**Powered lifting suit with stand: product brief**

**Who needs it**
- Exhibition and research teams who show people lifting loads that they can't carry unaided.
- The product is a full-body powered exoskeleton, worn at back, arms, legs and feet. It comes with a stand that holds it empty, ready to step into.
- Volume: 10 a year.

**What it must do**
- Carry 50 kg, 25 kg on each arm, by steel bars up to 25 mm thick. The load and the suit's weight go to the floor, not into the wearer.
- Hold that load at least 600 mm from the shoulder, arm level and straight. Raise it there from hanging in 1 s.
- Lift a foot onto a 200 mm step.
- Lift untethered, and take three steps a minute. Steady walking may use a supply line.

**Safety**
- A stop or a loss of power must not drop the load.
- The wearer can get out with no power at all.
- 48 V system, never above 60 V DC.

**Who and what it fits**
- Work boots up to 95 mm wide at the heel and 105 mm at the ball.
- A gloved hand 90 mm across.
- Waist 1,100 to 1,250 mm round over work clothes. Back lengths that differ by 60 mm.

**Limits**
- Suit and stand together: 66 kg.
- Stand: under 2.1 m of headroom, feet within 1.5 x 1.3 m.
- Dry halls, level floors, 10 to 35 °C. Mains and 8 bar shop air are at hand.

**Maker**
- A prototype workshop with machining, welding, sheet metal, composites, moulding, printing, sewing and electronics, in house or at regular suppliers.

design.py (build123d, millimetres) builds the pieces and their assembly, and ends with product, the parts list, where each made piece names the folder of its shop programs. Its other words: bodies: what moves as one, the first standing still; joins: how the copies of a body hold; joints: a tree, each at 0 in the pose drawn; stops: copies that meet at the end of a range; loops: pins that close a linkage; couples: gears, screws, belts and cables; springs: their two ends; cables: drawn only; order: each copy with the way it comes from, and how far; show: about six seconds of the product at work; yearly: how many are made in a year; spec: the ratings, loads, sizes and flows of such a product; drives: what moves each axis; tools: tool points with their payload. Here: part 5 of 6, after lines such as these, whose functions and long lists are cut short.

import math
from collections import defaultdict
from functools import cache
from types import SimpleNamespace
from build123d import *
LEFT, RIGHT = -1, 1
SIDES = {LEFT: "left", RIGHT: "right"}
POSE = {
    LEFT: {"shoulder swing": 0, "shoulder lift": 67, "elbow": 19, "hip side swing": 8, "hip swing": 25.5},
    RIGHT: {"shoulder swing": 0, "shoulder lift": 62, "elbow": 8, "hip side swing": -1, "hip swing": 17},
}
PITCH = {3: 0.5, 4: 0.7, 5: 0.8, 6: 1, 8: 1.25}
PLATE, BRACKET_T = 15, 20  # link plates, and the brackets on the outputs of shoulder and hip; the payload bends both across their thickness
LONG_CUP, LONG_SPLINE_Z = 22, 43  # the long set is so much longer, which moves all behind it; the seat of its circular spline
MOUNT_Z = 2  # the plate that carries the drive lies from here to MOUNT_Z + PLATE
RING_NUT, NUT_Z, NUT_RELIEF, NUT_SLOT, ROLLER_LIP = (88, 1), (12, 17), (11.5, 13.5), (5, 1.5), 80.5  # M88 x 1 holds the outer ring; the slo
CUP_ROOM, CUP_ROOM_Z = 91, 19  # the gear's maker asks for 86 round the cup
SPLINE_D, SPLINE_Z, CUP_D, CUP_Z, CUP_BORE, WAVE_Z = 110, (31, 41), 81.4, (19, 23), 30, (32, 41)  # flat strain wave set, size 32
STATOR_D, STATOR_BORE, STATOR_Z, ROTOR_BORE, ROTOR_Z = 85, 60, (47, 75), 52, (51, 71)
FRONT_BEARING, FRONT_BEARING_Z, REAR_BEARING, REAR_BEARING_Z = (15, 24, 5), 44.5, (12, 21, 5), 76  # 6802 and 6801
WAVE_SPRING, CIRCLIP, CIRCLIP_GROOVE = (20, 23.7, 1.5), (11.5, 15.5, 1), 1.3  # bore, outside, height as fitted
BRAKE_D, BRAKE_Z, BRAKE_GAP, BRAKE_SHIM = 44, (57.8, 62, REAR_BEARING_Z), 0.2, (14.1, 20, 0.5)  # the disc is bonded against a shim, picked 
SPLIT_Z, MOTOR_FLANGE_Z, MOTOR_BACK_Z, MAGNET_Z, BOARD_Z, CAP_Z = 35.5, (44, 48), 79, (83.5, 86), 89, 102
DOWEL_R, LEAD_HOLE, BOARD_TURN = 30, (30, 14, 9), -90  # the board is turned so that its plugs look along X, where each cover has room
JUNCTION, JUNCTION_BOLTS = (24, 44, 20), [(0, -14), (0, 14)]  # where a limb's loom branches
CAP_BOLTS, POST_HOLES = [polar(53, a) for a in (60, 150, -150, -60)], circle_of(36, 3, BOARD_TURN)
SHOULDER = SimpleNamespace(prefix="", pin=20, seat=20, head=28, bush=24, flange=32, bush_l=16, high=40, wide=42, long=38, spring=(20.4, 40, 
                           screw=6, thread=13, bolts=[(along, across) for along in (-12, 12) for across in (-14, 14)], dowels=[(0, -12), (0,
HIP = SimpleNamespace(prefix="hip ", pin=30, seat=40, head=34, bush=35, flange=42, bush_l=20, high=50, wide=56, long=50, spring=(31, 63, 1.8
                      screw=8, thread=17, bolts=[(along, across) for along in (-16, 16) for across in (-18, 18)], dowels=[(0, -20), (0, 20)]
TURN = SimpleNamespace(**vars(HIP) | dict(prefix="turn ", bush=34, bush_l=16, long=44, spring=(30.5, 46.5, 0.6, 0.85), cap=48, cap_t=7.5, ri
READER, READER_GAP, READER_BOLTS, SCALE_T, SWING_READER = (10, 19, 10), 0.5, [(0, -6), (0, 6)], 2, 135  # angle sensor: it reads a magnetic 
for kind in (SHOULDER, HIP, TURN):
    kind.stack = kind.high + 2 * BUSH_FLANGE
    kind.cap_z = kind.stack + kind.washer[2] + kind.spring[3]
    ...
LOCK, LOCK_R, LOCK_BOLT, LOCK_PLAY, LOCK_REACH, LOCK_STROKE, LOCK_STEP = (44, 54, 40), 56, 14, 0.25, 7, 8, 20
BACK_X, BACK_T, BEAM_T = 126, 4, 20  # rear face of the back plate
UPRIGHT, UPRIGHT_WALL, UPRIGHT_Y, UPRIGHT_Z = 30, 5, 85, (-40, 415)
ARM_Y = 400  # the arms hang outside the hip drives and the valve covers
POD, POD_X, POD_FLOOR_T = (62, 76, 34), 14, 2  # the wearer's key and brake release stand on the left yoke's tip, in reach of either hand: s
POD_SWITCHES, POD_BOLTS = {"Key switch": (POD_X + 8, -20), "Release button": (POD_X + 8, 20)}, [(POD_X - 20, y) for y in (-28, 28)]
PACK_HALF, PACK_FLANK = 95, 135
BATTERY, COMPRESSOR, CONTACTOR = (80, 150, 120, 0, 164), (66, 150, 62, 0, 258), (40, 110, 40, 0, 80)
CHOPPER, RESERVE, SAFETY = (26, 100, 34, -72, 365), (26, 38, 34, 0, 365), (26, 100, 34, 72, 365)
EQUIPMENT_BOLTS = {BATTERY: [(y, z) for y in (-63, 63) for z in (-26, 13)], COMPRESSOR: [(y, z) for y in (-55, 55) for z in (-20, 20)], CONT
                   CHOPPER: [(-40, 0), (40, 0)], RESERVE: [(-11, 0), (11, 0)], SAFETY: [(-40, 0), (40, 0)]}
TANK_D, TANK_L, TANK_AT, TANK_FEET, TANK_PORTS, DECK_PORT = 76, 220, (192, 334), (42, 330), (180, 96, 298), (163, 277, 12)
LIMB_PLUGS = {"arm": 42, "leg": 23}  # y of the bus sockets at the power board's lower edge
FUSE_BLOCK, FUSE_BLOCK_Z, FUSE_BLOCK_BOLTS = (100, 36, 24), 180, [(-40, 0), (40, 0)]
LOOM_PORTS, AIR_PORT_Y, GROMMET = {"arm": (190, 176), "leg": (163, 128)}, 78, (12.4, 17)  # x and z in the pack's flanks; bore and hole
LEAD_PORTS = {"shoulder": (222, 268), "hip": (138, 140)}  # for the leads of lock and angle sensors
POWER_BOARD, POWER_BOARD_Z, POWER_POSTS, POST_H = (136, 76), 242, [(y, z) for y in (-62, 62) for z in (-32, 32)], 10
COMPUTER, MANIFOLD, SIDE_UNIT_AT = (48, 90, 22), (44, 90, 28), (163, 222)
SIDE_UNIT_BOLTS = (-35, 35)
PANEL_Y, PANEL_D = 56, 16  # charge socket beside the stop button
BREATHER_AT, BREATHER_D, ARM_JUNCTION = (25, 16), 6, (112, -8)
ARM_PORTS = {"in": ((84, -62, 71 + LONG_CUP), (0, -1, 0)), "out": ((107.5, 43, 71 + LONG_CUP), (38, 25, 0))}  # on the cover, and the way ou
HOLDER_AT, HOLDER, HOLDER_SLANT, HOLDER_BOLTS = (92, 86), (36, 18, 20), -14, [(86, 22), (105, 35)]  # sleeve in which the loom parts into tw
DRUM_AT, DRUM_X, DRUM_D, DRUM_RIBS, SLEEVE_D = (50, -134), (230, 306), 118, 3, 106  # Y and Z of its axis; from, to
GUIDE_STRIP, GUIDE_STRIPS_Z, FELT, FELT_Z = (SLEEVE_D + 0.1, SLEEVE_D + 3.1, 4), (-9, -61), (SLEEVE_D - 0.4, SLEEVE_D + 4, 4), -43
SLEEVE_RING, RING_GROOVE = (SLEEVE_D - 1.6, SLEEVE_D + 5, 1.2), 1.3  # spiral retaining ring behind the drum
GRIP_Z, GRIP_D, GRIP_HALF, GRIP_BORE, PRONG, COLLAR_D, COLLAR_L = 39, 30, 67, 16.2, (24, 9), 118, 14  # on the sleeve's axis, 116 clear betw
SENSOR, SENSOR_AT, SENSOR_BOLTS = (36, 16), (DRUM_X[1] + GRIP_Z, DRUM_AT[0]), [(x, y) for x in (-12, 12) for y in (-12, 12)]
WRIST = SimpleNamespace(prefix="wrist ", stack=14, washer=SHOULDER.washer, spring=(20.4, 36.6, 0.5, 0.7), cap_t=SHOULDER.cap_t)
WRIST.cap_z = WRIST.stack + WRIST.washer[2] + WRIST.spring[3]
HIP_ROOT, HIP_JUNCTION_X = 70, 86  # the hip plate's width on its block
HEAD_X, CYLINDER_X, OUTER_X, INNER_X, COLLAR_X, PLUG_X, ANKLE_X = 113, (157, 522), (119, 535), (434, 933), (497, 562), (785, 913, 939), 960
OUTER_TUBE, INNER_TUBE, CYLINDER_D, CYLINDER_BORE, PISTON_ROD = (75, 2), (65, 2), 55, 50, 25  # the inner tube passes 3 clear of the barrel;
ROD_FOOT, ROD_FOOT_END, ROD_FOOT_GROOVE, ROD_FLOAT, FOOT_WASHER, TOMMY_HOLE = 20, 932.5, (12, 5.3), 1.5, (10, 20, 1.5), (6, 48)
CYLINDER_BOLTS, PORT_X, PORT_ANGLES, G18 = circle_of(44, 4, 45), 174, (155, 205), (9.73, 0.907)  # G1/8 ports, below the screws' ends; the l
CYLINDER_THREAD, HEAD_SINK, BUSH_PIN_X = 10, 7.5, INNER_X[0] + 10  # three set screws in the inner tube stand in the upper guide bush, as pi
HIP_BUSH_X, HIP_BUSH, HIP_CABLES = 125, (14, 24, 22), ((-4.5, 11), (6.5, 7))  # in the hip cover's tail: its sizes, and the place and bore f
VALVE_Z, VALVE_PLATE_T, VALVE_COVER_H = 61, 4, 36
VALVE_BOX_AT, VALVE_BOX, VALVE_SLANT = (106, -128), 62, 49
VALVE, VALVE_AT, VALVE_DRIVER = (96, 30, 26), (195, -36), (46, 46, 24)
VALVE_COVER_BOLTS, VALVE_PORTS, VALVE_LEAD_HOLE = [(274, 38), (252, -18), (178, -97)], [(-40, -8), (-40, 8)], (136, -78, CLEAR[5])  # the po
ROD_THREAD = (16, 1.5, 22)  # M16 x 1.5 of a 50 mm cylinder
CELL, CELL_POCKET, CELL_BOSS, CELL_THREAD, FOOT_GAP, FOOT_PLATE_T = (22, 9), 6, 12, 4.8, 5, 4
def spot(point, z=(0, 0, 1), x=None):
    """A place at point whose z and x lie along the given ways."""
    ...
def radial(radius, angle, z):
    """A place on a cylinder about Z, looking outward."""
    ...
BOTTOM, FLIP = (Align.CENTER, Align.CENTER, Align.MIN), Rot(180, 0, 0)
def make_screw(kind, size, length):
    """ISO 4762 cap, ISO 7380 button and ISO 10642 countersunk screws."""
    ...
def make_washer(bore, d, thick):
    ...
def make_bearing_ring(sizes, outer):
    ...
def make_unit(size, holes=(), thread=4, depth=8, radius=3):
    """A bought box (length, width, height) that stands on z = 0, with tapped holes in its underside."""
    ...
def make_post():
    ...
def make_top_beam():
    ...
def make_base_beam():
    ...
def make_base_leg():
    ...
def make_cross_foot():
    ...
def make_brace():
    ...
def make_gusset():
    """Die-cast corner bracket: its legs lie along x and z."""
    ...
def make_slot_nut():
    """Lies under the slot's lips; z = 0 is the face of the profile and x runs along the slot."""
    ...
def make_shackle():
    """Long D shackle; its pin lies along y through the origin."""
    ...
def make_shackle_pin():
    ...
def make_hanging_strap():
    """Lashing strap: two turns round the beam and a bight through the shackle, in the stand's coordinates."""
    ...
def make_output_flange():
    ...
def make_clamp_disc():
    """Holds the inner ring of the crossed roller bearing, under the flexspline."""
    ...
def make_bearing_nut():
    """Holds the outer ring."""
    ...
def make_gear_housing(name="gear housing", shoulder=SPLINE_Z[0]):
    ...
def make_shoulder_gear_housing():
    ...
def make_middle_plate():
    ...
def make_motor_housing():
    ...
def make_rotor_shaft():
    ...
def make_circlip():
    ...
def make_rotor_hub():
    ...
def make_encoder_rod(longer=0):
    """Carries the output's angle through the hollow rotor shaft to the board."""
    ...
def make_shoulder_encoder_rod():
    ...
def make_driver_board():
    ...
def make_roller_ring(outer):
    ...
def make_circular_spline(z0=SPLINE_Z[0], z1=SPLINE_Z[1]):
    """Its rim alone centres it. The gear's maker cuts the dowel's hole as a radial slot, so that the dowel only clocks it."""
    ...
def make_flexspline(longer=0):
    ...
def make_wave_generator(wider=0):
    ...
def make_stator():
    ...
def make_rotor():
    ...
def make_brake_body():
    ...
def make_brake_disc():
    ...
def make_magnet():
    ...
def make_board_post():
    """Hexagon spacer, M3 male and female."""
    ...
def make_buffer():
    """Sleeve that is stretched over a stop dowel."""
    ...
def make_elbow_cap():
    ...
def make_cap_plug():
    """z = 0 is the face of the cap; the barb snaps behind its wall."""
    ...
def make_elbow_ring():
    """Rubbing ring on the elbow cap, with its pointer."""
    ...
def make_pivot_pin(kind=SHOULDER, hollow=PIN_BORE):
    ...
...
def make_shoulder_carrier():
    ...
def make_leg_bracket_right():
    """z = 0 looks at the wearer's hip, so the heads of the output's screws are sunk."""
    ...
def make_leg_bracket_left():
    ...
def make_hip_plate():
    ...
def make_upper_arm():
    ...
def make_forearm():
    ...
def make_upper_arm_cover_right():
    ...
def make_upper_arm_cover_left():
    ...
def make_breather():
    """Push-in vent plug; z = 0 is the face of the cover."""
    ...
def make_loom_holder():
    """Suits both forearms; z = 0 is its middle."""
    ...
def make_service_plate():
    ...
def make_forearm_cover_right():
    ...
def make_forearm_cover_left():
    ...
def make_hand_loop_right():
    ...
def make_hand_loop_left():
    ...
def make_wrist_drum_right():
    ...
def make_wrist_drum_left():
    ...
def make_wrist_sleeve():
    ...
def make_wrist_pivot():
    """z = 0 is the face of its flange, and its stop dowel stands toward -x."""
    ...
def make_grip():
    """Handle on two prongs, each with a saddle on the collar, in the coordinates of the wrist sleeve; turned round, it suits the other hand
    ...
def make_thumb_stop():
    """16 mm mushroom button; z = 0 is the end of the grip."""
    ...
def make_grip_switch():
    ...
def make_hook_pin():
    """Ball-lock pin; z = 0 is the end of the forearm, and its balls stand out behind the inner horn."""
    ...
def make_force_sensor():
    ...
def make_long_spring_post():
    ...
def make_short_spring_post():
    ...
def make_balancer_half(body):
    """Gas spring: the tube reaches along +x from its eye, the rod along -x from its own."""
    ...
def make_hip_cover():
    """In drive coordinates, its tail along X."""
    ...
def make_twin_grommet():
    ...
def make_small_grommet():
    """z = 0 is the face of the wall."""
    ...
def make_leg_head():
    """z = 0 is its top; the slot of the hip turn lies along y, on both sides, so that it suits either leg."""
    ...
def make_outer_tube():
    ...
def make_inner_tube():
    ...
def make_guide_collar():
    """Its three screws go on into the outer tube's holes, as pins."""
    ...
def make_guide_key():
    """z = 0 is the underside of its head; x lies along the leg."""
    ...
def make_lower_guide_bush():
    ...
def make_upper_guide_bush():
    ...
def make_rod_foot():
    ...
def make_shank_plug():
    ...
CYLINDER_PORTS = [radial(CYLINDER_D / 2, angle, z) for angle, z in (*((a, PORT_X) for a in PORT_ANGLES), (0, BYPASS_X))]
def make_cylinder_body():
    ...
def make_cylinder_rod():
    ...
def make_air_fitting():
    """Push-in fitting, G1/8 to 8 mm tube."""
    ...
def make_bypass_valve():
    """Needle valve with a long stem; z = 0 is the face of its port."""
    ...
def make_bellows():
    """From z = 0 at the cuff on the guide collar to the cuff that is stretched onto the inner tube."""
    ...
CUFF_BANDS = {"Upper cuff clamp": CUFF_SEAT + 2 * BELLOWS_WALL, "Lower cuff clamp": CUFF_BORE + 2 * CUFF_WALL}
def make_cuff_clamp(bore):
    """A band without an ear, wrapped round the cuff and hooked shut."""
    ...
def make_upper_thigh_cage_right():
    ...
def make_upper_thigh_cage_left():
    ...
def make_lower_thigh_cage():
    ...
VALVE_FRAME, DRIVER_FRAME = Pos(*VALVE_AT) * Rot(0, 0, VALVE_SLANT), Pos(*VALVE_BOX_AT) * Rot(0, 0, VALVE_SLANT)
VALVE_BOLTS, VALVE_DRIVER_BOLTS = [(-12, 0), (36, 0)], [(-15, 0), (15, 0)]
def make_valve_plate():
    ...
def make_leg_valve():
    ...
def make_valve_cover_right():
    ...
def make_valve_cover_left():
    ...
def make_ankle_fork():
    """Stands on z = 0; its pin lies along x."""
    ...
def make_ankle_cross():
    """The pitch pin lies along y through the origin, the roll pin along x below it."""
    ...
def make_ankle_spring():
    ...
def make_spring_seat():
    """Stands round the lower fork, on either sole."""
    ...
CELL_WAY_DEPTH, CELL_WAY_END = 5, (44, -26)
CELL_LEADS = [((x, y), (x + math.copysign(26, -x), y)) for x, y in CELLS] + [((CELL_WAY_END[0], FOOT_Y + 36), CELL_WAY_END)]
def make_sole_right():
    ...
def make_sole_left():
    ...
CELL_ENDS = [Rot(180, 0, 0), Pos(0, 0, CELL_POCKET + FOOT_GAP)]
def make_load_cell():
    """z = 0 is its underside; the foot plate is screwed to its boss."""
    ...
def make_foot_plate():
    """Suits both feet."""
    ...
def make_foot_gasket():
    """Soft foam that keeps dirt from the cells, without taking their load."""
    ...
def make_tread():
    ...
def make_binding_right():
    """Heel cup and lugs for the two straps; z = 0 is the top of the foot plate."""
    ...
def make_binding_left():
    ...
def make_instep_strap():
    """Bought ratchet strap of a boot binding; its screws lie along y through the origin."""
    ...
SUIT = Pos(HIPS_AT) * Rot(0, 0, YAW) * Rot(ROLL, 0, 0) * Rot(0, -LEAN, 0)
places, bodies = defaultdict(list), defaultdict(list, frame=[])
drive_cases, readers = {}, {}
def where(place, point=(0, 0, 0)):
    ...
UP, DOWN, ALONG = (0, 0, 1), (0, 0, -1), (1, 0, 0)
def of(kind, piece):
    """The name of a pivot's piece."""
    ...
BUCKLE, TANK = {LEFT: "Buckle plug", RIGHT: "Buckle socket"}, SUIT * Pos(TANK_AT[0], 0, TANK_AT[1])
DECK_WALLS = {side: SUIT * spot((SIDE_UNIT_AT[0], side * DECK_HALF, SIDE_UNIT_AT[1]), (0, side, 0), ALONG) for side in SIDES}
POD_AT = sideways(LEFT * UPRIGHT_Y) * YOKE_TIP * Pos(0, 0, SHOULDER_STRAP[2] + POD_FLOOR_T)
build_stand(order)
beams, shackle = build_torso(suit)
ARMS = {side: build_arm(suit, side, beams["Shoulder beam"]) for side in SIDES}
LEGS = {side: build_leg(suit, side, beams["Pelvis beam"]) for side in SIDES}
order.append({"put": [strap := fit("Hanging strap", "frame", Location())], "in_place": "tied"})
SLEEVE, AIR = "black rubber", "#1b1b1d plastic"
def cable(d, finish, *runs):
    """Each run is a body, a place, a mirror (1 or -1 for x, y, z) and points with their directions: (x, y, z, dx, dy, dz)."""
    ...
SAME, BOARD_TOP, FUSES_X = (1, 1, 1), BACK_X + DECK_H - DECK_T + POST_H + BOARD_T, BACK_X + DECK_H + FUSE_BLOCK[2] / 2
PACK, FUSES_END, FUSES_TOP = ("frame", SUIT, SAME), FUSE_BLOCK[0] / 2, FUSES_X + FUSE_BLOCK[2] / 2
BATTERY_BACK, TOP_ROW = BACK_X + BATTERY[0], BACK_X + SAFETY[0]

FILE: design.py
cable(3, SLEEVE, (*PACK, (TOP_ROW, 4, 377, *ALONG), (TOP_ROW + 14, 15, 377, 0, 1, 0), (TOP_ROW, 26, 377, -1, 0, 0)))
KEY_TAG, RELEASE_TAG = ((x, y - math.copysign(PANEL_D / 2, y)) for x, y in POD_SWITCHES.values())
cable(3, SLEEVE, ("frame", POD_AT, SAME, (*RELEASE_TAG, 15, 0, -1, 0), (*KEY_TAG, 15, 0, -1, 0)))
cable(3, SLEEVE, ("frame", POD_AT, SAME, (*KEY_TAG, 10, 0.2, 1, 0), (POD_X + POD[0] / 2 - 7, 0, 8, *ALONG), (POD_X + POD[0] / 2 + 4, 0, 8, *ALONG)),
      (*PACK, (-46, -UPRIGHT_Y, 499, *ALONG), (8, -UPRIGHT_Y, 496, 1, 0, -0.4), (72, -78, 454, 1, 0.2, -0.5), (130, -54, 444, 1, 0.3, -0.4)),
      ("frame", SUIT * POD_LEAD_PORT, SAME, (0, 0, 0, *DOWN)), (*PACK, (170, -20, 385, 0.3, 1, 0), (186, 56, 385, 0, 1, 0), (TOP_ROW, 78, 377, -1, 0, 0)))
cable(4, SLEEVE, (*PACK, (BOARD_TOP, 58, 236, 1, 0, 0), (BOARD_TOP + 24, 78, 236, 0, 1, 0), (BOARD_TOP, 98, 236, -1, 0, 0), (187, 98, 236, -1, 0, 0)))
cable(3, SLEEVE, (*PACK, (BOARD_TOP, -60, 228, 1, 0, 0), (BOARD_TOP + 20, -76, 226, 0, -1, 0), (BOARD_TOP, -92, 224, -1, 0, 0), (185, -92, 224, -1, 0, 0)))
cable(4, SLEEVE, (*PACK, (BOARD_TOP, -60, 246, 1, 0, 0), (BOARD_TOP + 22, -82, 262, 0, -1, 0.5), (196, -112, 277, -1, -0.1, 0), (DECK_PORT[0], -88, DECK_PORT[1], 0, 1, 0), (DECK_PORT[0], -75, DECK_PORT[1], 0, 1, 0)))
cable(6, AIR, (*PACK, (DECK_PORT[0] - 1, 75, DECK_PORT[1] - 2, 0.25, 1, 0.1), (*TANK_PORTS, 0.2, 0, 1)))
cable(8, AIR, ("frame", TANK * TANK_REAR_PORT, SAME, (0, 0, 16, *UP)), (*PACK, (272, -78, 281, 0, -0.2, -1)), ("frame", DECK_WALLS[LEFT] * MANIFOLD_PORT, SAME, (0, 0, 40, *DOWN), (0, 0, 16, *DOWN)))
cable(8, AIR, ("frame", SUIT * AIR_INLET_AT, SAME, (0, 0, -18, *DOWN)), ("frame", SUIT * INLET_PORT, SAME, (0, 0, 0, 0.6, 0, -0.8)), (*PACK, (194, -76, 94, 0.4, -1, 0.9), (218, -92, 146, 0.5, -0.1, 1), (228, -100, 184, -0.3, -0.1, 1), (187, -98, 208, -1, 0, 0)))

# Where the leads leave a driver's sockets, in drive coordinates
POWER_PLUG, BUS_PLUG = (25, -28.5, BOARD_Z + 4.2, -1, 0, 0), (21, 28, BOARD_Z + 4, -1, 0, 0)
for case, at in drive_cases.values():
    x, y, _ = LEAD_HOLE
    cable(2.5, SLEEVE, (case, at, SAME, (x, y - 1, STATOR_Z[1], 0.2, 0, 1), (x + 12, y + 3, 84.5, 1, 0.5, 0), (60, 25, 86, 1, 0, 0.1), (72, 12, 90, 0, -1, 0.2), (58, 0, BOARD_Z + 4.2, -1, 0, 0), (49, 0, BOARD_Z + 4.2, -1, 0, 0)))
    cable(1.5, SLEEVE, (case, at, SAME, (20, 9, 73.5, 1, 0.45, 0), (x - 1, y + 1, 78, 0.4, 0.7, 1), (x - 2, y + 13, 84, -0.4, 1, 0), (9, 48, 88, -1, 0.1, 0.3), (-2, 37, BOARD_Z + 4, 0, -1, 0)))

for side, word in SIDES.items():
    torso, link = ("frame", SUIT, (1, side, 1)), (1, 1, side)
    (lock_at, turn_lock_at), upper_arm, forearm, fist = ARMS[side]
    upper, fore = (f"{word} upper arm", upper_arm, link), (f"{word} forearm", forearm, link)
    lift, elbow, hip = ((*drive_cases[f"{word} {axis}"], SAME) for axis in DRIVE_TURN)
    (x, z), (rear, _), (front, way), (u, v), top = LOOM_PORTS["arm"], ARM_PORTS["in"], ARM_PORTS["out"], ARM_JUNCTION, MOUNT_Z + PLATE + JUNCTION[2]
    for y in LIMB_PLUGS.values():
        cable(4, SLEEVE, (*torso, (BOARD_TOP + 4, y, 212, *ALONG), (FUSES_TOP + 19, y, 191, *DOWN), (FUSES_TOP, y, 171, -1, 0, 0)))
    cable(12, SLEEVE, (*torso, (FUSES_X, FUSES_END, 188, 0, 1, 0), (216, 92, 184, -0.7, 1, -0.2), (x, PACK_FLANK - 8, z, 0, 1, 0), (x, PACK_FLANK + 4, z, 0, 1, 0), (220, 276, 96, 0.3, 0.7, -1), (143, ARM_Y + 40, -20, -1, 0.8, 0.2)),
          (*upper, (rear[0] + 2, rear[1] - 56, rear[2] - 2, 0, 1, 0), (*rear, 0.15, 1, -0.15), (u - 2, v - 4, top, 0.2, 0.25, -1)))
    for plug in (POWER_PLUG, BUS_PLUG):
        d, way_y = 5 if plug is POWER_PLUG else 4, math.copysign(1, plug[1])
        cable(d, SLEEVE, (*upper, (u - 7, v + 6 * way_y * side, top, *UP)), (*lift, (78, plug[1], 83, -0.6, 0, 0.8), (48, *plug[1:]), plug))
        cable(d, SLEEVE, (*upper, (u + JUNCTION[0] / 2, v - 6 * way_y * side, 29, *ALONG)), (*elbow, (84, 0, 58, -0.5, 0.1 * way_y, 1), (72, 7 * way_y, 84, -0.6, 0.8 * way_y, 1), (44, *plug[1:]), plug))
        cable(d, SLEEVE, (*hip, (HIP_JUNCTION_X - 4, 12 * way_y, top - LONG_CUP, *UP), (72, 23 * way_y, 77, -0.5, 0.2 * way_y, 0.8), (44, *plug[1:]), plug))
    holder = forearm * Pos(*HOLDER_AT, -side * (PLATE + HOLDER[1] / 2)) * Rot(0, 0, HOLDER_SLANT)
    sleeve = (f"{word} forearm", holder, link)
    cable(6, SLEEVE, (*upper, (u - 8, v + 14, top, -0.4, 0, 1), (90, 18, 76, 0, 0.8, 1), (*front, *way)))
    cable(12, SLEEVE, (*upper, (*front, *way), (192, 131, 70, 1, 0.6, -0.8)), (*sleeve, (-66, 11, 9, 1, -0.4, -0.4), (-HOLDER[0] / 2, 0, 0, *ALONG), (HOLDER[0] / 2 - 2, 0, 0, *ALONG)))
    cable(5, SLEEVE, (*sleeve, (HOLDER[0] / 2 - 2, -3, 0, *ALONG)), (*fore, (SENSOR_AT[0] - SENSOR[0] / 2, SENSOR_AT[1], -PLATE - SENSOR[1] / 2, *ALONG)))
    cable(5, SLEEVE, (*sleeve, (HOLDER[0] / 2 - 2, 3, 0, *ALONG)), (*fore, (224, 82, -26, 1, 0.2, 0), (312, 122, -48, 1, -0.1, -0.5)),
          (f"{word} grip", fist, (side, 1, 1), (GRIP_D / 2 + 6, GRIP_HALF - PRONG[1] / 2, GRIP_Z, -1, 0, 0), (GRIP_BORE / 2, GRIP_HALF - PRONG[1] / 2, GRIP_Z, -1, 0, 0),
           (-3, GRIP_HALF - 18, GRIP_Z, 0, -1, 0), (0, 6, GRIP_Z + 4, 0, -1, 0)))
    cable(4, SLEEVE, (f"{word} grip", fist, SAME, (0, -6, GRIP_Z + 4, 0, -1, 0), (0, 28 - GRIP_HALF, GRIP_Z, 0, -1, 0)))

    (x, z), swing, carrier, yoke = LEAD_PORTS["shoulder"], f"{word} swing link", f"{word} carrier", f"{word} hip yoke"
    lock, turn_lock, lock_back = (swing, lock_at, (side, 1, 1)), (swing, turn_lock_at, (side, 1, 1)), LOCK[1] - LINK_HALF
    cable(3, SLEEVE, (*torso, (FUSES_TOP, 46, 194, *ALONG), (246, 84, 232, 0, 1, 0.8), (x, PACK_FLANK, z, 0, 1, 0), (226, 240, 300, 0, 1, 0.9)), (*turn_lock, (-30, lock_back + 34, 24, 1, -0.3, 0), (-8, lock_back, 24, 0, -1, 0)))
    cable(3, SLEEVE, (*turn_lock, (8, lock_back, 24, 0, 1, 0)), (*lock, (-8, lock_back, 22, 0, -1, 0)))
    cable(3, SLEEVE, (*lock, (6, lock_back, 12, 0, 1, 0), (4, lock_back + 22, -22, *DOWN)), (swing, readers[swing], SAME, (0, 0, READER[2], *DOWN)))
    cable(3, SLEEVE, (*turn_lock, (0, 2, LOCK[2], *UP), (4, -40, LOCK[2] + 18, 0, -1, -0.1), (16, -84, 16, 0.1, 0, -1)), (carrier, readers[carrier], (1, side, 1), (0, READER[1] / 2, 5, 0, -1, 0)))
    x, z = LEAD_PORTS["hip"]
    cable(3, SLEEVE, (*torso, (FUSES_X - 6, FUSES_END, 165, 0, 1, 0), (215, 80, 156, -0.5, 1, -0.3), (192, 91, 154, -1, 0.2, -0.2), (x, PACK_FLANK, z, 0, 1, 0), (197, 191, 102, 1, 0.3, -1)), (yoke, readers[yoke], (1, side, 1), (0, READER[1] / 2, 5, 0, -1, 0)))

    drive, column, valves, sole = LEGS[side]
    tail, foot = (yoke, drive, (1, side, 1)), (f"{word} foot", sole, (1, side, 1))
    box, plate, strut_run = (f"{word} thigh", valves * DRIVER_FRAME, link), (f"{word} thigh", valves, link), (f"{word} thigh", column, (1, side, 1))
    (x, z), inside, middle = LOOM_PORTS["leg"], HIP_JUNCTION_X + JUNCTION[0] / 2, MOUNT_Z + PLATE + HIP_BUSH[2] / 2
    cable(10, SLEEVE, (*torso, (FUSES_X, FUSES_END, 172, 0, 1, 0), (217, 86, 162, -0.8, 1, -0.6), (188, 104, 144, -1, 0.4, -0.6), (x, PACK_FLANK, z, -0.3, 1, -0.2), (218, 236, 96, 0.6, 0.5, -1)),
          (*tail, (194, -13, 32, -1, 0.5, -0.2), (HIP_BUSH_X + 10, HIP_CABLES[0][0], middle, -1, 0, 0), (inside, HIP_CABLES[0][0], middle, -1, 0, 0)))
    cable(6, SLEEVE, (*tail, (inside, HIP_CABLES[1][0], middle, *ALONG), (HIP_BUSH_X + 10, HIP_CABLES[1][0], middle, *ALONG), (239, 69, 68, 0.2, 1, 0.5)),
          (*box, (-109, -34, 10, 1, 0.8, 0), (-VALVE_DRIVER[0] / 2, 4, 8, 1, 0, 0)))
    port = on_pack(1, 0.5, side * AIR_PORT_Y)
    inside = [(172, -96, 177, *DOWN), (154, -81, 86, 0.3, 0.2, -1)] if side == LEFT else [(152, -96, 177, *DOWN), (172, -70, 97, 0.3, 1, -0.3), (176, 37, 96, -0.2, 1, 0), (161, 72, 81, -0.1, 0.5, -1)]
    cable(8, AIR, (*PACK, *inside), ("frame", SUIT * port, SAME, (0, 0, 0, *UP)), (*torso, (240, 116, -43, -0.1, 0.6, -1), (152, 252, -149, -1, 0.8, -0.9)),
          (*box, (19, -109, -9, 0.7, 1, 0.9), (30, -VALVE_BOX / 2, 8, 0.45, 1, 0), (80, -8, 10, 1, 0.1, 0)))
    bights = ([(-76, -4, 133, -0.8, -1, -0.9), (-133, -54, 128, -0.6, -0.7, 1), (-111, -63, 192, 1, 0.4, 0.5)], [(-78, -20, 199, -0.8, -1, 1), (-143, -6, 235, -0.7, 1, -0.1), (-124, 55, 183, 1, 0.1, -0.8)])
    for angle, mouth, bight in zip(PORT_ANGLES[::-side], VALVE_PORTS[::-1], bights):
        fitting = column * radial(CYLINDER_D / 2, angle, PORT_X)
        cable(8, AIR, (f"{word} thigh", valves * VALVE_FRAME, link, (*mouth, -16, *DOWN)), (*strut_run, *bight), (f"{word} thigh", fitting, SAME, (0, 0, 16, *DOWN)))
    cable(3, SLEEVE, (*box, (VALVE_DRIVER[0] / 2, -4, 19, 1, 0, 0), (80, 0, 19, 1, 0, 0)))
    cable(3, SLEEVE, (*box, (VALVE_DRIVER[0] / 2, 10, 15, 1, 0, 0)), (*plate, (*VALVE_LEAD_HOLE[:2], 3, *DOWN), (*VALVE_LEAD_HOLE[:2], -VALVE_PLATE_T, *DOWN)), (*strut_run, (-76, 12, 158, 0.2, -1, 0.7), (-42, 0, PORT_X, *ALONG), (-CYLINDER_D / 2, 0, PORT_X, *ALONG)))
    cable(5, SLEEVE, (*box, (-VALVE_DRIVER[0] / 2, -6, 8, -1, 0, 0), (-58, -34, 5, 0, -1, -0.1)),
          (*strut_run, (-196, 50, 230, 0.1, -0.1, 1), (-196, 24, 450, 0.2, -0.2, 1), (-90, -10, 548, 1, -0.3, 0.5), (-46, -26, 620, 0.1, 0, 1)),
          (f"{word} shank", column, (1, side, 1), (-48, -26, 880, 0, 0, 1)), (*foot, (CELL_WAY_END[0] + 12, CELL_WAY_END[1], 40, -0.1, 0.2, -1), (*CELL_WAY_END, -2, -0.2, -0.3, -1)))
    (gate, end), low = CELL_LEADS[-1], 1.5 - CELL_WAY_DEPTH
    for (x, y), (out_x, _) in CELL_LEADS[:-1]:
        way = math.copysign(1, out_x - x)
        cable(1.5, SLEEVE, (*foot, (x + way * CELL[0] / 2, y, low, way, 0, 0), (gate[0] + (x > gate[0]) * 12 - 6, min(y, gate[1] - 8), low, way, 0.3, 0), (gate[0], gate[1] + 4, low, 0, 1, 0), (*end, low, 0, 1, 0)))


# ---------------------------------------------------------------- the pieces

def made(material, finish, **more):
    return {"material": material, "finish": finish, **more}


def bought(name, finish=None, grams=None, **more):
    return {"bought": name, **({"finish": finish} if finish else {}), **({"grams": grams} if grams else {}), **more}


def thread(size, place, depth, male=False, pitch=None):
    """A thread from a place, against its z."""
    return {"male": male, "d": size, "pitch": pitch or PITCH[size], "from": where(place), "to": where(place, (0, 0, -depth))}


def under(points, size, depth):
    """The tapped holes in the underside of a bought unit."""
    return [thread(size, Pos(x, y) * FLIP, depth) for x, y in points]


def air_ports(mouths):
    return [thread(G18[0], mouth, 7, pitch=G18[1]) for mouth in mouths]


ALLOY, HARD_ALLOY, SHEET, EXTRUDED, SHAFT_STEEL, STAINLESS = "aluminium 6061-T6", "aluminium 7075-T6", "aluminium 5052-H32", "aluminium 6063-T6", "alloy steel 42CrMo4", "stainless steel 304"
BLACK, YELLOW, ANODISED, BRIGHT = "#1d1d20 plastic", "#f2d826 paint", "#1d1d20 anodised aluminium", "aluminium"
GEAR_SET = "strain wave reducer CSD-32-120, component set, ordered with a radial clocking slot"
LONG_GEAR_SET = "strain wave reducer CSG-32-160, component set, ordered with the bores and holes of the CSD-32 and a radial clocking slot"
ROLLER, BRAKE = "crossed roller bearing CRBS 708, 70 x 86 x 8, sealed", "permanent-magnet holding brake 44 x 18, on without current, 48 V 11 W, 2.5 N m"
MOTOR = "frameless brushless motor 85 x 28, ten poles, 48 V 600 W, 14 A, 1.7 N m, peak 5 N m, with thermistor"
AIR_CYLINDER = "air-over-oil cylinder, 50 bore, 250 stroke, 10 bar, cushioned, with position transducer and oil lock 24 V 8 W, shut without current, and a port for its bypass"
GAS_SPRING, SHOULDER_LOCK = "gas spring 10/19, 125 stroke, 120 N, with eyes", "solenoid locking bolt 14 mm, 8 stroke, sprung out, 10 kN across, 48 V 12 W, with CAN and position switch"

PIECES = {
    **{name: made(EXTRUDED, "#e6e7e9 anodised aluminium") for name in ("Post", "Top beam", "Base beam", "Base leg", "Cross foot", "Brace")},
    **{name: made(HARD_ALLOY, ANODISED) for name in ("Output flange", "Pivot block", "Turn block", "Shoulder beam", "Pelvis beam", "Shoulder carrier", "Hip plate", "Upper arm", "Forearm", "Ankle fork", "Leg head", "Valve plate", "Foot plate",
                                                     "End washer", "Hip end washer", "Turn end washer", "Clamp disc", "Wrist pivot", "Rod foot")},
    **{f"{name} {word}": made(HARD_ALLOY, ANODISED) for name in ("Swing link", "Shoulder block", "Leg bracket") for word in SIDES.values()},
    **{name: made(ALLOY, ANODISED) for name in ("Gear housing", "Shoulder gear housing", "Shoulder yoke", "Middle plate", "Motor housing", "Back plate", "Upright", "Sole left", "Sole right", "Shank plug", "Inner tube", "Inlet bracket")},
    **{name: made(ALLOY, BRIGHT) for name in ("Bearing nut", "Rotor hub", "Hanger lug", "Loop foot", "Service plate", "Wrist sleeve", "Outer tube", "Guide collar")},
    **{name: made(SHEET, ANODISED) for name in ("Outrigger", "Deck", "Pod floor", "Pack hatch")},
    **{name: made("PA12", BLACK) for name in ("Elbow cap", "Pack shell", "Hip cover", "Grip", "Loom holder", "Spring seat", "Switch pod")},
    **{f"{name} {word}": made("PA12", BLACK) for name in ("Upper arm cover", "Forearm cover", "Wrist drum", "Valve cover", "Binding") for word in SIDES.values()},
    **{name: made("PA12", YELLOW) for name in ("Upper thigh cage left", "Upper thigh cage right", "Lower thigh cage", "Back cage", "Elbow ring")},
    **{name: made("stainless steel 303", "stainless steel") for name in ("Rotor shaft", "Long spring post", "Short spring post", "Encoder rod", "Shoulder encoder rod")},
    **{name: made(SHAFT_STEEL, "blackened steel") for name in ("Pivot pin", "Hip pivot pin")},
    **{name: made("phosphor bronze", "bronze") for name in ("Pivot bush", "Hip pivot bush", "Ankle cross")},
    **{name: made("acetal (POM)", "white plastic") for name in ("Upper guide bush", "Lower guide bush", "Guide key")},
    **{name: made("FR4", "green") for name in ("Driver board", "Power board")},
    **{name: made("fabric", "#2a2a2d fabric") for name in ("Waist belt", "Lap strap", "Shoulder strap")},
    **{name: made("foam", "#202022 foam") for name in ("Back pad", "Shoulder pad", "Foot gasket")},
    "Shoulder loop": made(STAINLESS, YELLOW),
    **{f"Hand loop {word}": made(ALLOY, YELLOW) for word in SIDES.values()},
    "Tread": made("rubber NR", "black rubber"),
    "Ankle spring": made("spring steel", "#c0281e paint"),
}
for name, piece in PIECES.items():
    piece["folder"] = name.lower().replace(" ", "_")
PIECES["Bearing nut"]["threads"] = [thread(RING_NUT[0], Pos(0, 0, NUT_Z[1]), NUT_Z[1] - NUT_Z[0], True, RING_NUT[1])]
for name in ("Gear housing", "Shoulder gear housing"):
    PIECES[name]["threads"] = [thread(RING_NUT[0], Pos(0, 0, CUP_ROOM_Z), CUP_ROOM_Z - NUT_RELIEF[1], pitch=RING_NUT[1])]

# Screws are of class 12.9, button heads and countersunk ones of 10.9, and all that go into metal are set with thread locker
for name in places:
    for word, standard in (("Screw", "ISO4762"), ("Button screw", "ISO7380"), ("Countersunk screw", "ISO10642"), ("Tapping screw", "TAPPING"), ("Set screw", "ISO4026"), ("Washer", "ISO7089")):
        if name.startswith(word + " "):
            PIECES[name] = bought(standard + name[len(word):], "zinc steel" if "M8" in name else None)
    if name.startswith("Hardened dowel "):
        PIECES[name] = bought(f"hardened dowel pin ISO 8734, {name.split()[-1]}, m6", "steel", material="bearing steel 100Cr6")

PIECES |= {
    "Gusset": bought("corner bracket 40 x 40 for slot 8, die-cast", BRIGHT, 45, material="aluminium A380"),
    "Slot nut": bought("slot nut M8 for slot 8", "zinc steel", 11, material="mild steel S235", threads=[thread(8, Pos(0, 0, -2.5), 7.5)]),
    "Hanging strap": bought("lashing strap 25 mm with cam buckle, 500 daN", "#35321a fabric", 110, material="fabric"),
    "Yoke band": bought("hook-and-loop tape 16 mm", "#c9c9c4 fabric", 1, material="fabric"),
    "Shackle": bought("long D shackle 8 mm, bow", "stainless steel", 140, material="stainless steel 316", threads=[thread(8, spot((0, 13.5, 0), (0, -1, 0)), 9)]),
    "Shackle pin": bought("screw pin M8 of the shackle", "stainless steel", 22, material="stainless steel 316", threads=[thread(8, Pos(0, 0, -12), 10.5, True)]),
    "Wide washer M5": bought("wide washer ISO 7093, 5.3 x 15 x 1.2", "zinc steel", 1.5, material="mild steel S235"),
    **{f"Buckle {half}": bought(f"{half} of a side-release buckle clip for 38 mm webbing", BLACK, 18, material="acetal (POM)") for half in ("plug", "socket")},
    "Crossed roller outer ring": bought(ROLLER, "steel", 62, material="bearing steel 100Cr6"),
    "Crossed roller inner ring": bought(ROLLER, "steel", 53, material="bearing steel 100Cr6"),
    "Circular spline": bought(GEAR_SET, "steel", 270, material=SHAFT_STEEL),
    "Flexspline": bought(GEAR_SET, "steel", 85, material=SHAFT_STEEL),
    "Wave generator": bought(GEAR_SET, "steel", 155, material=SHAFT_STEEL),
    "Shoulder circular spline": bought(LONG_GEAR_SET, "steel", 490, material=SHAFT_STEEL),
    "Shoulder flexspline": bought(LONG_GEAR_SET, "steel", 130, material=SHAFT_STEEL),
    "Shoulder wave generator": bought(LONG_GEAR_SET, "steel", 270, material=SHAFT_STEEL),
    "Motor stator": bought(MOTOR, "copper", 340),
    "Motor rotor": bought(MOTOR, "steel", 90),
    **{f"{end} bearing {ring} ring": bought(f"BEARING {number}") for end, number in (("Front", 6802), ("Rear", 6801)) for ring in ("inner", "outer")},
    "Brake body": bought(BRAKE, "blackened steel", 135, threads=[thread(3, Pos(x, y, BRAKE_Z[2]), 7) for x, y in POST_HOLES]),
    "Brake disc": bought(BRAKE, "steel", 25),
    "Brake shim": bought("shim ring DIN 988, 14 x 20, picked from 0.2 to 0.8 thick", "steel", 0.6, material="spring steel"),
    "Wave spring": bought("wave spring washer for a 24 mm bearing bore, 20 x 23.7, free 3, 40 N as fitted", "blackened steel", 0.4, material="spring steel"),
    "Circlip": bought("circlip DIN 471, 12 x 1", "blackened steel", 0.5, material="spring steel"),
    "Board post": bought("hexagon spacer M3 x 10, male and female", "brass", 1.8, material="brass C360", threads=[thread(3, Location(), 8, True), thread(3, Pos(0, 0, BOARD_Z - MOTOR_BACK_Z), 6)]),
    "Ring magnet": bought("ring magnet 12 x 8 x 2.5, ten poles on its face", "nickel", 1.2),
    "Encoder magnet": bought("encoder magnet 4 x 2, magnetised across", "nickel", 0.2),
    "Buffer": bought("polyurethane buffer sleeve 22 x 10 for a 12 mm pin, 95 Shore A", "black rubber", 3.3, material="TPU"),
    "Disc spring": bought("disc spring DIN 2093 B 40, 40 x 20.4 x 1.5, free 2.65, 2250 N as fitted", "blackened steel", 11, material="spring steel"),
    "Thrust washer": bought("hardened thrust washer AS 2035, 20 x 35 x 1", "steel", 5, material="bearing steel 100Cr6"),
    "Hip disc spring": bought("disc spring DIN 2093 C 63, 63 x 31 x 1.8, free 4.15, 4240 N as fitted", "blackened steel", 33, material="spring steel"),
    "Hip thrust washer": bought("hardened thrust washer AS 3047, 30 x 47 x 1", "steel", 8, material="bearing steel 100Cr6"),
    "Turn disc spring": bought("disc spring for bearing preload, 46.5 x 30.5 x 0.6, free 1.5, 150 N as fitted", "blackened steel", 4.5, material="spring steel"),
    "Wrist disc spring": bought("disc spring for bearing preload, 36.6 x 20.4 x 0.5, free 1.3, 110 N as fitted", "blackened steel", 2.9, material="spring steel"),
    "Turn pivot bush": bought("flanged plain bush, steel lined with PTFE, 30 x 34 x 16", "zinc steel", 29, material="mild steel S235"),
    "Foot washer": bought("thrust washer, steel lined with PTFE, 10 x 20 x 1.5", "zinc steel", 2.7, material="mild steel S235"),
    **{of(kind, "Angle ring"): bought(f"magnetic scale ring, bore {kind.cap}, absolute", "blackened steel", grams) for kind, grams in ((SHOULDER, 6), (HIP, 9))},
    "Angle sensor": bought("magnetic angle sensor head, absolute, 24 V 0.5 W, CAN", BLACK, 4),
    "Grease nipple": bought("grease nipple DIN 71412 A, M6", "zinc steel", 3, material="mild steel S235", threads=[thread(6, Location(), 5.5, True)]),
    "Lock body": bought(SHOULDER_LOCK, ANODISED, 350),
    "Lock bolt": bought(SHOULDER_LOCK, "steel", 45, material=SHAFT_STEEL),
    "Junction": bought("moulded loom junction with keyed plugs, 60 V, 2 x 30 A and sixteen signal ways", BLACK, 30, threads=under(JUNCTION_BOLTS, 4, 8)),
    "Breather": bought("push-in vent plug for a 6 mm hole", BLACK, 0.4, material="rubber EPDM"),
    "Cap plug": bought("snap-in blanking plug for a 16 mm hole", "#b9bbbd plastic", 1, material="PA6"),
    "Sleeve ring": bought(f"spiral retaining ring for a {SLEEVE_D} mm shaft, of 1.2 mm flat wire", "stainless steel", 10, material="stainless spring steel 301"),
    "Grommet": bought("push-in cable bush for a 17 mm hole, grips 10 to 12 mm", "black rubber", 1.5, material="rubber EPDM"),
    "Twin grommet": bought("split cable entry block 24 x 22 for two cables, 10 and 6 mm", "black rubber", 7, material="rubber EPDM"),
    "Small grommet": bought("push-in cable bush for a 5.5 mm hole, grips 3 mm", "black rubber", 0.2, material="rubber EPDM"),
    "Guide strip": bought("PTFE guide strip 4 x 1.5, cut to length", "#6b5a45 plastic", 4, material="PTFE", flexible=True),
    "Felt ring": bought("felt strip 4 x 2.5, cut to length", "#8a8a86 felt", 1, material="felt"),
    "Clinch standoff": bought(f"STANDOFF M3x{POST_H}"),
    "Battery": bought("lithium battery pack 48 V 10 Ah, 13S2P of 60 A 21700 cells, 108 A, in a hard case with M5 inserts, protection board, thermistor and a control output with its own 7.5 A fuse",
                      "#23408e plastic", 2220, threads=under(EQUIPMENT_BOLTS[BATTERY], 5, 10)),
    "Reserve battery": bought("reserve cell pack with step-up converter, 48 V 1.5 A for two minutes, taking over without a gap, with charger, protection, thermistor and fuse", "#23408e plastic", 55, threads=under(EQUIPMENT_BOLTS[RESERVE], 5, 10)),
    "Safety controller": bought("safety controller 48 V with CAN, eight two-channel inputs limited to 20 mA, and six electronically fused outputs of 3 A", "#d9b81c plastic", 95, threads=under(EQUIPMENT_BOLTS[SAFETY], 5, 10)),
    "Compressor": bought("piston compressor 48 V 90 W, 8 bar, with inlet filter", BRIGHT, 1000, threads=under(EQUIPMENT_BOLTS[COMPRESSOR], 5, 10)),
    "Contactor": bought("safety contactor 60 V 150 A with mirror contact, coil 48 V, with precharge and 100 A fuse", BLACK, 280, threads=under(EQUIPMENT_BOLTS[CONTACTOR], 5, 10)),
    "Brake chopper": bought("brake chopper 57 V with resistor, 600 W for 5 s", BRIGHT, 170, threads=under(EQUIPMENT_BOLTS[CHOPPER], 5, 10)),
    "Fuse block": bought("fuse block 58 V 150 A, six 25 A blade fuses, with return bar and plug-in signal ways", BLACK, 150, threads=under(FUSE_BLOCK_BOLTS, 4, 8)),
    "Air manifold": bought("air manifold with filter, regulator 7 bar, relief valve 9 bar, pressure switch and bleed", "#2c5fb4 anodised aluminium", 240, threads=under([(0, z) for z in SIDE_UNIT_BOLTS], 4, 8) + air_ports([MANIFOLD_PORT])),
    "Computer": bought("control computer 5 V 8 W with CAN and inertial sensor, in its case", ANODISED, 130, threads=under([(0, z) for z in SIDE_UNIT_BOLTS], 4, 8)),
    "Air tank": bought("aluminium air tank 0.8 l, 16 bar, with feet", BRIGHT, 380, threads=[thread(6, spot((BACK_X + BEAM_T - TANK_AT[0], side * TANK_FEET[0], TANK_FEET[1] - TANK_AT[1]), (-1, 0, 0)), 12) for side in SIDES] + air_ports([TANK_REAR_PORT])),
    "Stop button": bought("emergency stop button 22 mm, two break contacts, 60 V 2 A", "red plastic", 45, threads=[thread(22, Location(), 14, True, 1)]),
    "Air inlet": bought("bulkhead air coupling plug, bore 7.2, M16 x 1, with check valve and push-in end for 8 mm tube", "nickel", 35, threads=[thread(PANEL_D, Location(), 12, True, 1)]),
    "Charge socket": bought("two-pole panel socket M16 x 1, 60 V 5 A", "nickel", 14, threads=[thread(PANEL_D, Location(), 12, True, 1)]),
    "Key switch": bought("key switch 16 mm, off, on and reset, 60 V 1 A", "nickel", 22, threads=[thread(PANEL_D, Location(), 12, True, 1)]),
    "Release button": bought("momentary push button 16 mm, two channels, 60 V 1 A", "nickel", 14, threads=[thread(PANEL_D, Location(), 12, True, 1)]),
    **{f"Panel nut M{d}": bought(f"fixing nut M{d} x 1", BLACK, 3, threads=[thread(d, Pos(0, 0, 5), 5, pitch=1)]) for d in (PANEL_D, 22)},
    "Force sensor": bought("six-axis force sensor 36 x 36 x 16, 500 N and 40 N m, overload 100 N m, 24 V 1 W, CAN", BRIGHT, 55, threads=under(SENSOR_BOLTS, 4, 7.5) + [thread(4, Pos(x, y, SENSOR[1]), 7.5) for x, y in SENSOR_BOLTS]),
    "Hook pin": bought("ball-lock pin 8 mm, grip 55, with push button", "stainless steel", 40, material=STAINLESS),
    "Grip switch": bought("three-position enabling push switch 12 mm, two channels, 60 V 0.1 A", BLACK, 5),
    "Thumb stop": bought("emergency stop button 16 mm, two break contacts, 60 V 1 A", "red plastic", 18),
    "Balancer tube": bought(GAS_SPRING, "black paint", 110, material="mild steel S235"),
    "Balancer rod": bought(GAS_SPRING, "chrome", 95, material="steel C45"),
    "Leg cylinder": bought(AIR_CYLINDER, BRIGHT, 1050, threads=[thread(5, Pos(x, y, CYLINDER_X[0]) * FLIP, CYLINDER_THREAD) for x, y in CYLINDER_BOLTS] + air_ports(CYLINDER_PORTS)),
    "Piston rod": bought(AIR_CYLINDER, "chrome", 960, material="steel C45", threads=[thread(ROD_THREAD[0], Pos(0, 0, PLUG_X[0]) * FLIP, ROD_THREAD[2], True, ROD_THREAD[1])]),
    "Air fitting": bought("push-in fitting G1/8 for 8 mm tube", "nickel", 11, threads=[thread(G18[0], Location(), 5.5, True, G18[1])]),
    "Bypass valve": bought("cartridge needle valve G1/8 for oil, with a long stem and a knob, self-closing", "black plastic", 18, threads=[thread(G18[0], Location(), 5.5, True, G18[1])]),
    **{name: bought(f"low-profile boot clamp, band 9 x 0.8, closed on {bore:.0f}", "stainless steel", 13, material=STAINLESS, flexible=True) for name, bore in CUFF_BANDS.items()},
    "Bellows": bought("round bellows 82 x 68, 372 long, 120 closed, with cuffs for 77 and 65", "black rubber", 195, material="rubber CR"),
    "Leg valve": bought("proportional 5/3 air valve 24 V 8 W with pilot check valves, 10 bar", BRIGHT, 210, threads=under(VALVE_BOLTS, 4, 8) + air_ports(Pos(port) * FLIP for port in VALVE_PORTS)),
    "Valve driver": bought("valve amplifier 24 V 1 W with CAN, an output for the oil lock, and inputs for position and four three-axis load cells", ANODISED, 60, threads=under(VALVE_DRIVER_BOLTS, 4, 8)),
    "Load cell": bought("three-axis load cell 22 x 11, 1 kN, 5 V", "stainless steel", 20, threads=[thread(5, end, CELL_THREAD) for end in CELL_ENDS]),
    "Instep strap": bought("ratchet strap of a boot binding, 22 mm", BLACK, 30, material="PA6"),
}


def both(**angles):
    return {f"{word} {axis.replace('_', ' ')}": value - POSE[side].get(axis.replace("_", " "), 0) for axis, value in angles.items() for side, word in SIDES.items()}


def stride(word, **moves):
    return {f"{word} {axis.replace('_', ' ')}": value for axis, value in moves.items()}


SHOW = [
    {"move": both(swing_lock=LOCK_STROKE, turn_lock=LOCK_STROKE), "seconds": 0.1},
    {"move": both(shoulder_swing=2 * LOCK_STEP, shoulder_turn=LOCK_STEP, shoulder_lift=55, elbow=45, wrist_pitch=-25, grip_roll=20), "seconds": 0.6},
    {"move": both(shoulder_swing=0, shoulder_turn=0, shoulder_lift=40, elbow=30, wrist_pitch=-15, grip_roll=0), "seconds": 0.6},
    {"move": both(swing_lock=0, turn_lock=0), "seconds": 0.1},
    {"move": both(shoulder_swing=0, shoulder_turn=0, shoulder_lift=30, elbow=85), "seconds": 0.7},
    {"move": stride("left", leg_slide=190, ankle_pitch=10), "seconds": 0.5},
    {"move": stride("left", hip_swing=30, hip_side_swing=-5, hip_turn=8, leg_slide=70, ankle_pitch=-12, ankle_roll=4), "seconds": 0.7},
    {"move": stride("left", hip_swing=0, hip_side_swing=0, hip_turn=0, leg_slide=0, ankle_pitch=0, ankle_roll=0) | stride("right", leg_slide=190, ankle_pitch=10), "seconds": 0.7},
    {"move": stride("right", hip_swing=36, hip_side_swing=3, hip_turn=-8, leg_slide=70, ankle_pitch=-12, ankle_roll=-4), "seconds": 0.7},
    {"move": both(shoulder_swing=0, shoulder_turn=0, shoulder_lift=120, elbow=10, wrist_pitch=28)
     | stride("right", hip_swing=4, hip_side_swing=0, hip_turn=0, leg_slide=0, ankle_pitch=0, ankle_roll=0), "seconds": 1.3},
]


def copies(name, piece):
    return [piece.moved(place) for place in places[name]]


if __name__ == "__main__":
    assembly = Compound(children=[
        *copies("Base beam", make_base_beam()),  # Base beam
        *copies("Slot nut", make_slot_nut()),  # Slot nut
        *copies("Base leg", make_base_leg()),  # Base leg
        *copies("Post", make_post()),  # Post
        *copies("Top beam", make_top_beam()),  # Top beam
        *copies("Cross foot", make_cross_foot()),  # Cross foot
        *copies("Gusset", make_gusset()),  # Gusset
        *copies("Brace", make_brace()),  # Brace
        *copies("Back plate", make_back_plate()),  # Back plate
        *copies("Upright", make_upright()),  # Upright
        *copies("Pelvis beam", make_pelvis_beam()),  # Pelvis beam
        *copies("Hip pivot pin", make_hip_pivot_pin()),  # Hip pivot pin
        *copies("Pivot pin", make_pivot_pin()),  # Pivot pin
        *copies("Shoulder beam", make_shoulder_beam()),  # Shoulder beam
        *copies("Hanger lug", make_hanger_lug()),  # Hanger lug
        *copies("Shackle", make_shackle()),  # Shackle
        *copies("Shackle pin", make_shackle_pin()),  # Shackle pin
        *copies("Inlet bracket", make_inlet_bracket()),  # Inlet bracket
        *copies("Battery", make_equipment(BATTERY)),  # Battery
        *copies("Compressor", make_equipment(COMPRESSOR)),  # Compressor
        *copies("Contactor", make_equipment(CONTACTOR)),  # Contactor
        *copies("Brake chopper", make_equipment(CHOPPER)),  # Brake chopper
        *copies("Reserve battery", make_equipment(RESERVE)),  # Reserve battery
        *copies("Safety controller", make_equipment(SAFETY)),  # Safety controller
        *copies("Air tank", make_air_tank()),  # Air tank
        *copies("Deck", make_deck()),  # Deck
        *copies("Clinch standoff", make_washer(3, 4.2, POST_H)),  # Clinch standoff
        *copies("Air manifold", make_air_manifold()),  # Air manifold
        *copies("Computer", make_unit(COMPUTER, [(0, z) for z in SIDE_UNIT_BOLTS])),  # Computer
        *copies("Fuse block", make_unit(FUSE_BLOCK, FUSE_BLOCK_BOLTS)),  # Fuse block
        *copies("Power board", make_power_board()),  # Power board
        *copies("Pack shell", make_pack_shell()),  # Pack shell
        *copies("Pack hatch", make_pack_hatch()),  # Pack hatch
        *copies("Grommet", make_grommet()),  # Grommet
        *copies("Back cage", make_back_cage()),  # Back cage
        *copies("Stop button", make_stop_button()),  # Stop button
        *copies("Panel nut M22", make_panel_nut(22)),  # Panel nut M22
        *copies("Air inlet", make_air_inlet()),  # Air inlet
        *copies("Panel nut M16", make_panel_nut(PANEL_D)),  # Panel nut M16
        *copies("Charge socket", make_charge_socket()),  # Charge socket
        *copies("Pod floor", make_pod_floor()),  # Pod floor

        *copies("Switch pod", make_switch_pod()),  # Switch pod
        *copies("Key switch", make_panel_switch(True)),  # Key switch
        *copies("Release button", make_panel_switch(False)),  # Release button
        *copies("Waist belt", make_waist_belt()),  # Waist belt
        *copies("Lap strap", make_lap_strap()),  # Lap strap
        *copies("Buckle plug", make_buckle_half(True)),  # Buckle plug
        *copies("Buckle socket", make_buckle_half(False)),  # Buckle socket
        *copies("Back pad", make_back_pad()),  # Back pad
        *copies("Shoulder yoke", make_shoulder_yoke()),  # Shoulder yoke
        *copies("Shoulder pad", make_shoulder_pad()),  # Shoulder pad
        *copies("Yoke band", make_yoke_band()),  # Yoke band
        *copies("Shoulder strap", make_shoulder_strap()),  # Shoulder strap
        *copies("Outrigger", make_outrigger()),  # Outrigger
        *copies("Loop foot", make_loop_foot()),  # Loop foot
        *copies("Shoulder loop", make_shoulder_loop()),  # Shoulder loop
        *copies("Upper arm", make_upper_arm()),  # Upper arm
        *copies("Buffer", make_buffer()),  # Buffer
        *copies("Shoulder gear housing", make_shoulder_gear_housing()),  # Shoulder gear housing
        *copies("Crossed roller outer ring", make_roller_ring(True)),  # Crossed roller outer ring
        *copies("Crossed roller inner ring", make_roller_ring(False)),  # Crossed roller inner ring
        *copies("Output flange", make_output_flange()),  # Output flange
        *copies("Bearing nut", make_bearing_nut()),  # Bearing nut
        *copies("Clamp disc", make_clamp_disc()),  # Clamp disc
        *copies("Shoulder flexspline", make_flexspline(LONG_CUP)),  # Shoulder flexspline
        *copies("Shoulder circular spline", make_circular_spline(LONG_SPLINE_Z, SPLINE_Z[1] + LONG_CUP)),  # Shoulder circular spline
        *copies("Rotor shaft", make_rotor_shaft()),  # Rotor shaft
        *copies("Rotor hub", make_rotor_hub()),  # Rotor hub
        *copies("Motor rotor", make_rotor()),  # Motor rotor
        *copies("Front bearing inner ring", make_bearing_ring(FRONT_BEARING, False)),  # Front bearing inner ring
        *copies("Front bearing outer ring", make_bearing_ring(FRONT_BEARING, True)),  # Front bearing outer ring
        *copies("Middle plate", make_middle_plate()),  # Middle plate
        *copies("Shoulder wave generator", make_wave_generator(7)),  # Shoulder wave generator
        *copies("Motor housing", make_motor_housing()),  # Motor housing
        *copies("Rear bearing inner ring", make_bearing_ring(REAR_BEARING, False)),  # Rear bearing inner ring
        *copies("Rear bearing outer ring", make_bearing_ring(REAR_BEARING, True)),  # Rear bearing outer ring
        *copies("Brake body", make_brake_body()),  # Brake body
        *copies("Brake disc", make_brake_disc()),  # Brake disc
        *copies("Brake shim", make_washer(*BRAKE_SHIM)),  # Brake shim
        *copies("Wave spring", make_washer(*WAVE_SPRING)),  # Wave spring
        *copies("Circlip", make_circlip()),  # Circlip
        *copies("Board post", make_board_post()),  # Board post
        *copies("Motor stator", make_stator()),  # Motor stator
        *copies("Ring magnet", make_washer(8, 12, 2.5)),  # Ring magnet
        *copies("Shoulder encoder rod", make_shoulder_encoder_rod()),  # Shoulder encoder rod
        *copies("Encoder magnet", make_magnet()),  # Encoder magnet
        *copies("Driver board", make_driver_board()),  # Driver board
        *copies("Gear housing", make_gear_housing()),  # Gear housing
        *copies("Flexspline", make_flexspline()),  # Flexspline
        *copies("Circular spline", make_circular_spline()),  # Circular spline
        *copies("Wave generator", make_wave_generator()),  # Wave generator
        *copies("Encoder rod", make_encoder_rod()),  # Encoder rod
        *copies("Junction", make_unit(JUNCTION, JUNCTION_BOLTS)),  # Junction
        *copies("Shoulder carrier", make_shoulder_carrier()),  # Shoulder carrier
        *copies("Shoulder block left", make_shoulder_block_left()),  # Shoulder block left
        *copies("Shoulder block right", make_shoulder_block_right()),  # Shoulder block right
        *copies("Pivot bush", make_pivot_bush()),  # Pivot bush
        *copies("Forearm", make_forearm()),  # Forearm
        *copies("Force sensor", make_force_sensor()),  # Force sensor
        *copies("Wrist pivot", make_wrist_pivot()),  # Wrist pivot
        *copies("Wrist disc spring", make_disc_spring(WRIST)),  # Wrist disc spring
        *copies("Wrist drum left", make_wrist_drum_left()),  # Wrist drum left
        *copies("Guide strip", make_washer(*GUIDE_STRIP)),  # Guide strip
        *copies("Felt ring", make_washer(*FELT)),  # Felt ring
        *copies("Wrist sleeve", make_wrist_sleeve()),  # Wrist sleeve
        *copies("Grip", make_grip()),  # Grip
        *copies("Grip switch", make_grip_switch()),  # Grip switch
        *copies("Thumb stop", make_thumb_stop()),  # Thumb stop
        *copies("Sleeve ring", make_washer(*SLEEVE_RING)),  # Sleeve ring
        *copies("Hand loop left", make_hand_loop_left()),  # Hand loop left
        *copies("Forearm cover left", make_forearm_cover_left()),  # Forearm cover left
        *copies("Loom holder", make_loom_holder()),  # Loom holder
        *copies("Hook pin", make_hook_pin()),  # Hook pin
        *copies("Long spring post", make_long_spring_post()),  # Long spring post
        *copies("Short spring post", make_short_spring_post()),  # Short spring post
        *copies("Balancer tube", make_balancer_half(True)),  # Balancer tube
        *copies("Balancer rod", make_balancer_half(False)),  # Balancer rod
        *copies("Elbow cap", make_elbow_cap()),  # Elbow cap
        *copies("Elbow ring", make_elbow_ring()),  # Elbow ring
        *copies("Cap plug", make_cap_plug()),  # Cap plug
        *copies("Upper arm cover left", make_upper_arm_cover_left()),  # Upper arm cover left
        *copies("Breather", make_breather()),  # Breather
        *copies("Service plate", make_service_plate()),  # Service plate
        *copies("Swing link left", make_swing_link_left()),  # Swing link left
        *copies("Lock body", make_lock_body()),  # Lock body
        *copies("Lock bolt", make_lock_bolt()),  # Lock bolt
        *copies("Thrust washer", make_washer(*SHOULDER.washer)),  # Thrust washer
        *copies("Disc spring", make_disc_spring(SHOULDER)),  # Disc spring
        *copies("End washer", make_end_washer()),  # End washer
        *copies("Angle ring", make_angle_ring(SHOULDER)),  # Angle ring
        *copies("Angle sensor", make_angle_sensor()),  # Angle sensor
        *copies("Wrist drum right", make_wrist_drum_right()),  # Wrist drum right
        *copies("Hand loop right", make_hand_loop_right()),  # Hand loop right
        *copies("Forearm cover right", make_forearm_cover_right()),  # Forearm cover right
        *copies("Upper arm cover right", make_upper_arm_cover_right()),  # Upper arm cover right
        *copies("Swing link right", make_swing_link_right()),  # Swing link right
        *copies("Hip plate", make_hip_plate()),  # Hip plate
        *copies("Pivot block", make_pivot_block()),  # Pivot block
        *copies("Turn block", make_turn_block()),  # Turn block
        *copies("Turn pivot bush", make_turn_bush()),  # Turn pivot bush
        *copies("Turn disc spring", make_disc_spring(TURN)),  # Turn disc spring
        *copies("Turn end washer", make_turn_end_washer()),  # Turn end washer
        *copies("Hip pivot bush", make_hip_pivot_bush()),  # Hip pivot bush
        *copies("Grease nipple", make_grease_nipple()),  # Grease nipple
        *copies("Hip thrust washer", make_washer(*HIP.washer)),  # Hip thrust washer
        *copies("Hip disc spring", make_disc_spring(HIP)),  # Hip disc spring
        *copies("Hip end washer", make_hip_end_washer()),  # Hip end washer
        *copies("Hip angle ring", make_angle_ring(HIP)),  # Hip angle ring
        *copies("Outer tube", make_outer_tube()),  # Outer tube
        *copies("Leg head", make_leg_head()),  # Leg head
        *copies("Leg cylinder", make_cylinder_body()),  # Leg cylinder
        *copies("Piston rod", make_cylinder_rod()),  # Piston rod
        *copies("Rod foot", make_rod_foot()),  # Rod foot
        *copies("Foot washer", make_washer(*FOOT_WASHER)),  # Foot washer
        *copies("Bypass valve", make_bypass_valve()),  # Bypass valve
        *copies("Inner tube", make_inner_tube()),  # Inner tube
        *copies("Upper guide bush", make_upper_guide_bush()),  # Upper guide bush
        *copies("Guide collar", make_guide_collar()),  # Guide collar
        *copies("Lower guide bush", make_lower_guide_bush()),  # Lower guide bush
        *copies("Lower thigh cage", make_lower_thigh_cage()),  # Lower thigh cage
        *copies("Upper thigh cage left", make_upper_thigh_cage_left()),  # Upper thigh cage left
        *copies("Guide key", make_guide_key()),  # Guide key
        *copies("Air fitting", make_air_fitting()),  # Air fitting
        *copies("Small grommet", make_small_grommet()),  # Small grommet
        *copies("Bellows", make_bellows()),  # Bellows
        *copies("Upper cuff clamp", make_cuff_clamp(CUFF_BANDS["Upper cuff clamp"])),  # Upper cuff clamp
        *copies("Lower cuff clamp", make_cuff_clamp(CUFF_BANDS["Lower cuff clamp"])),  # Lower cuff clamp
        *copies("Shank plug", make_shank_plug()),  # Shank plug
        *copies("Ankle fork", make_ankle_fork()),  # Ankle fork
        *copies("Ankle cross", make_ankle_cross()),  # Ankle cross
        *copies("Sole left", make_sole_left()),  # Sole left
        *copies("Spring seat", make_spring_seat()),  # Spring seat
        *copies("Load cell", make_load_cell()),  # Load cell
        *copies("Foot gasket", make_foot_gasket()),  # Foot gasket
        *copies("Foot plate", make_foot_plate()),  # Foot plate
        *copies("Tread", make_tread()),  # Tread
        *copies("Binding left", make_binding_left()),  # Binding left
        *copies("Instep strap", make_instep_strap()),  # Instep strap
        *copies("Ankle spring", make_ankle_spring()),  # Ankle spring
        *copies("Valve plate", make_valve_plate()),  # Valve plate
        *copies("Leg valve", make_leg_valve()),  # Leg valve
        *copies("Valve driver", make_unit(VALVE_DRIVER, VALVE_DRIVER_BOLTS)),  # Valve driver
        *copies("Valve cover left", make_valve_cover_left()),  # Valve cover left
        *copies("Leg bracket left", make_leg_bracket_left()),  # Leg bracket left
        *copies("Leg bracket right", make_leg_bracket_right()),  # Leg bracket right
        *copies("Twin grommet", make_twin_grommet()),  # Twin grommet
        *copies("Hip cover", make_hip_cover()),  # Hip cover
        *copies("Upper thigh cage right", make_upper_thigh_cage_right()),  # Upper thigh cage right
        *copies("Sole right", make_sole_right()),  # Sole right
        *copies("Binding right", make_binding_right()),  # Binding right
        *copies("Valve cover right", make_valve_cover_right()),  # Valve cover right
        *copies("Hanging strap", make_hanging_strap()),  # Hanging strap
        *copies("Button screw M4x8", make_screw("button", 4, 8)),  # Button screw M4x8
        *copies("Button screw M4x10", make_screw("button", 4, 10)),  # Button screw M4x10
        *copies("Button screw M4x12", make_screw("button", 4, 12)),  # Button screw M4x12
        *copies("Button screw M4x20", make_screw("button", 4, 20)),  # Button screw M4x20
        *copies("Button screw M5x10", make_screw("button", 5, 10)),  # Button screw M5x10
        *copies("Button screw M5x12", make_screw("button", 5, 12)),  # Button screw M5x12
        *copies("Button screw M5x16", make_screw("button", 5, 16)),  # Button screw M5x16
        *copies("Button screw M5x20", make_screw("button", 5, 20)),  # Button screw M5x20
        *copies("Button screw M5x25", make_screw("button", 5, 25)),  # Button screw M5x25
        *copies("Button screw M6x25", make_screw("button", 6, 25)),  # Button screw M6x25
        *copies("Button screw M6x30", make_screw("button", 6, 30)),  # Button screw M6x30
        *copies("Button screw M8x12", make_screw("button", 8, 12)),  # Button screw M8x12
        *copies("Button screw M8x16", make_screw("button", 8, 16)),  # Button screw M8x16
        *copies("Button screw M8x20", make_screw("button", 8, 20)),  # Button screw M8x20
        *copies("Button screw M8x30", make_screw("button", 8, 30)),  # Button screw M8x30
        *copies("Button screw M8x35", make_screw("button", 8, 35)),  # Button screw M8x35
        *copies("Countersunk screw M4x12", make_screw("countersunk", 4, 12)),  # Countersunk screw M4x12
        *copies("Countersunk screw M5x8", make_screw("countersunk", 5, 8)),  # Countersunk screw M5x8
        *copies("Countersunk screw M5x20", make_screw("countersunk", 5, 20)),  # Countersunk screw M5x20
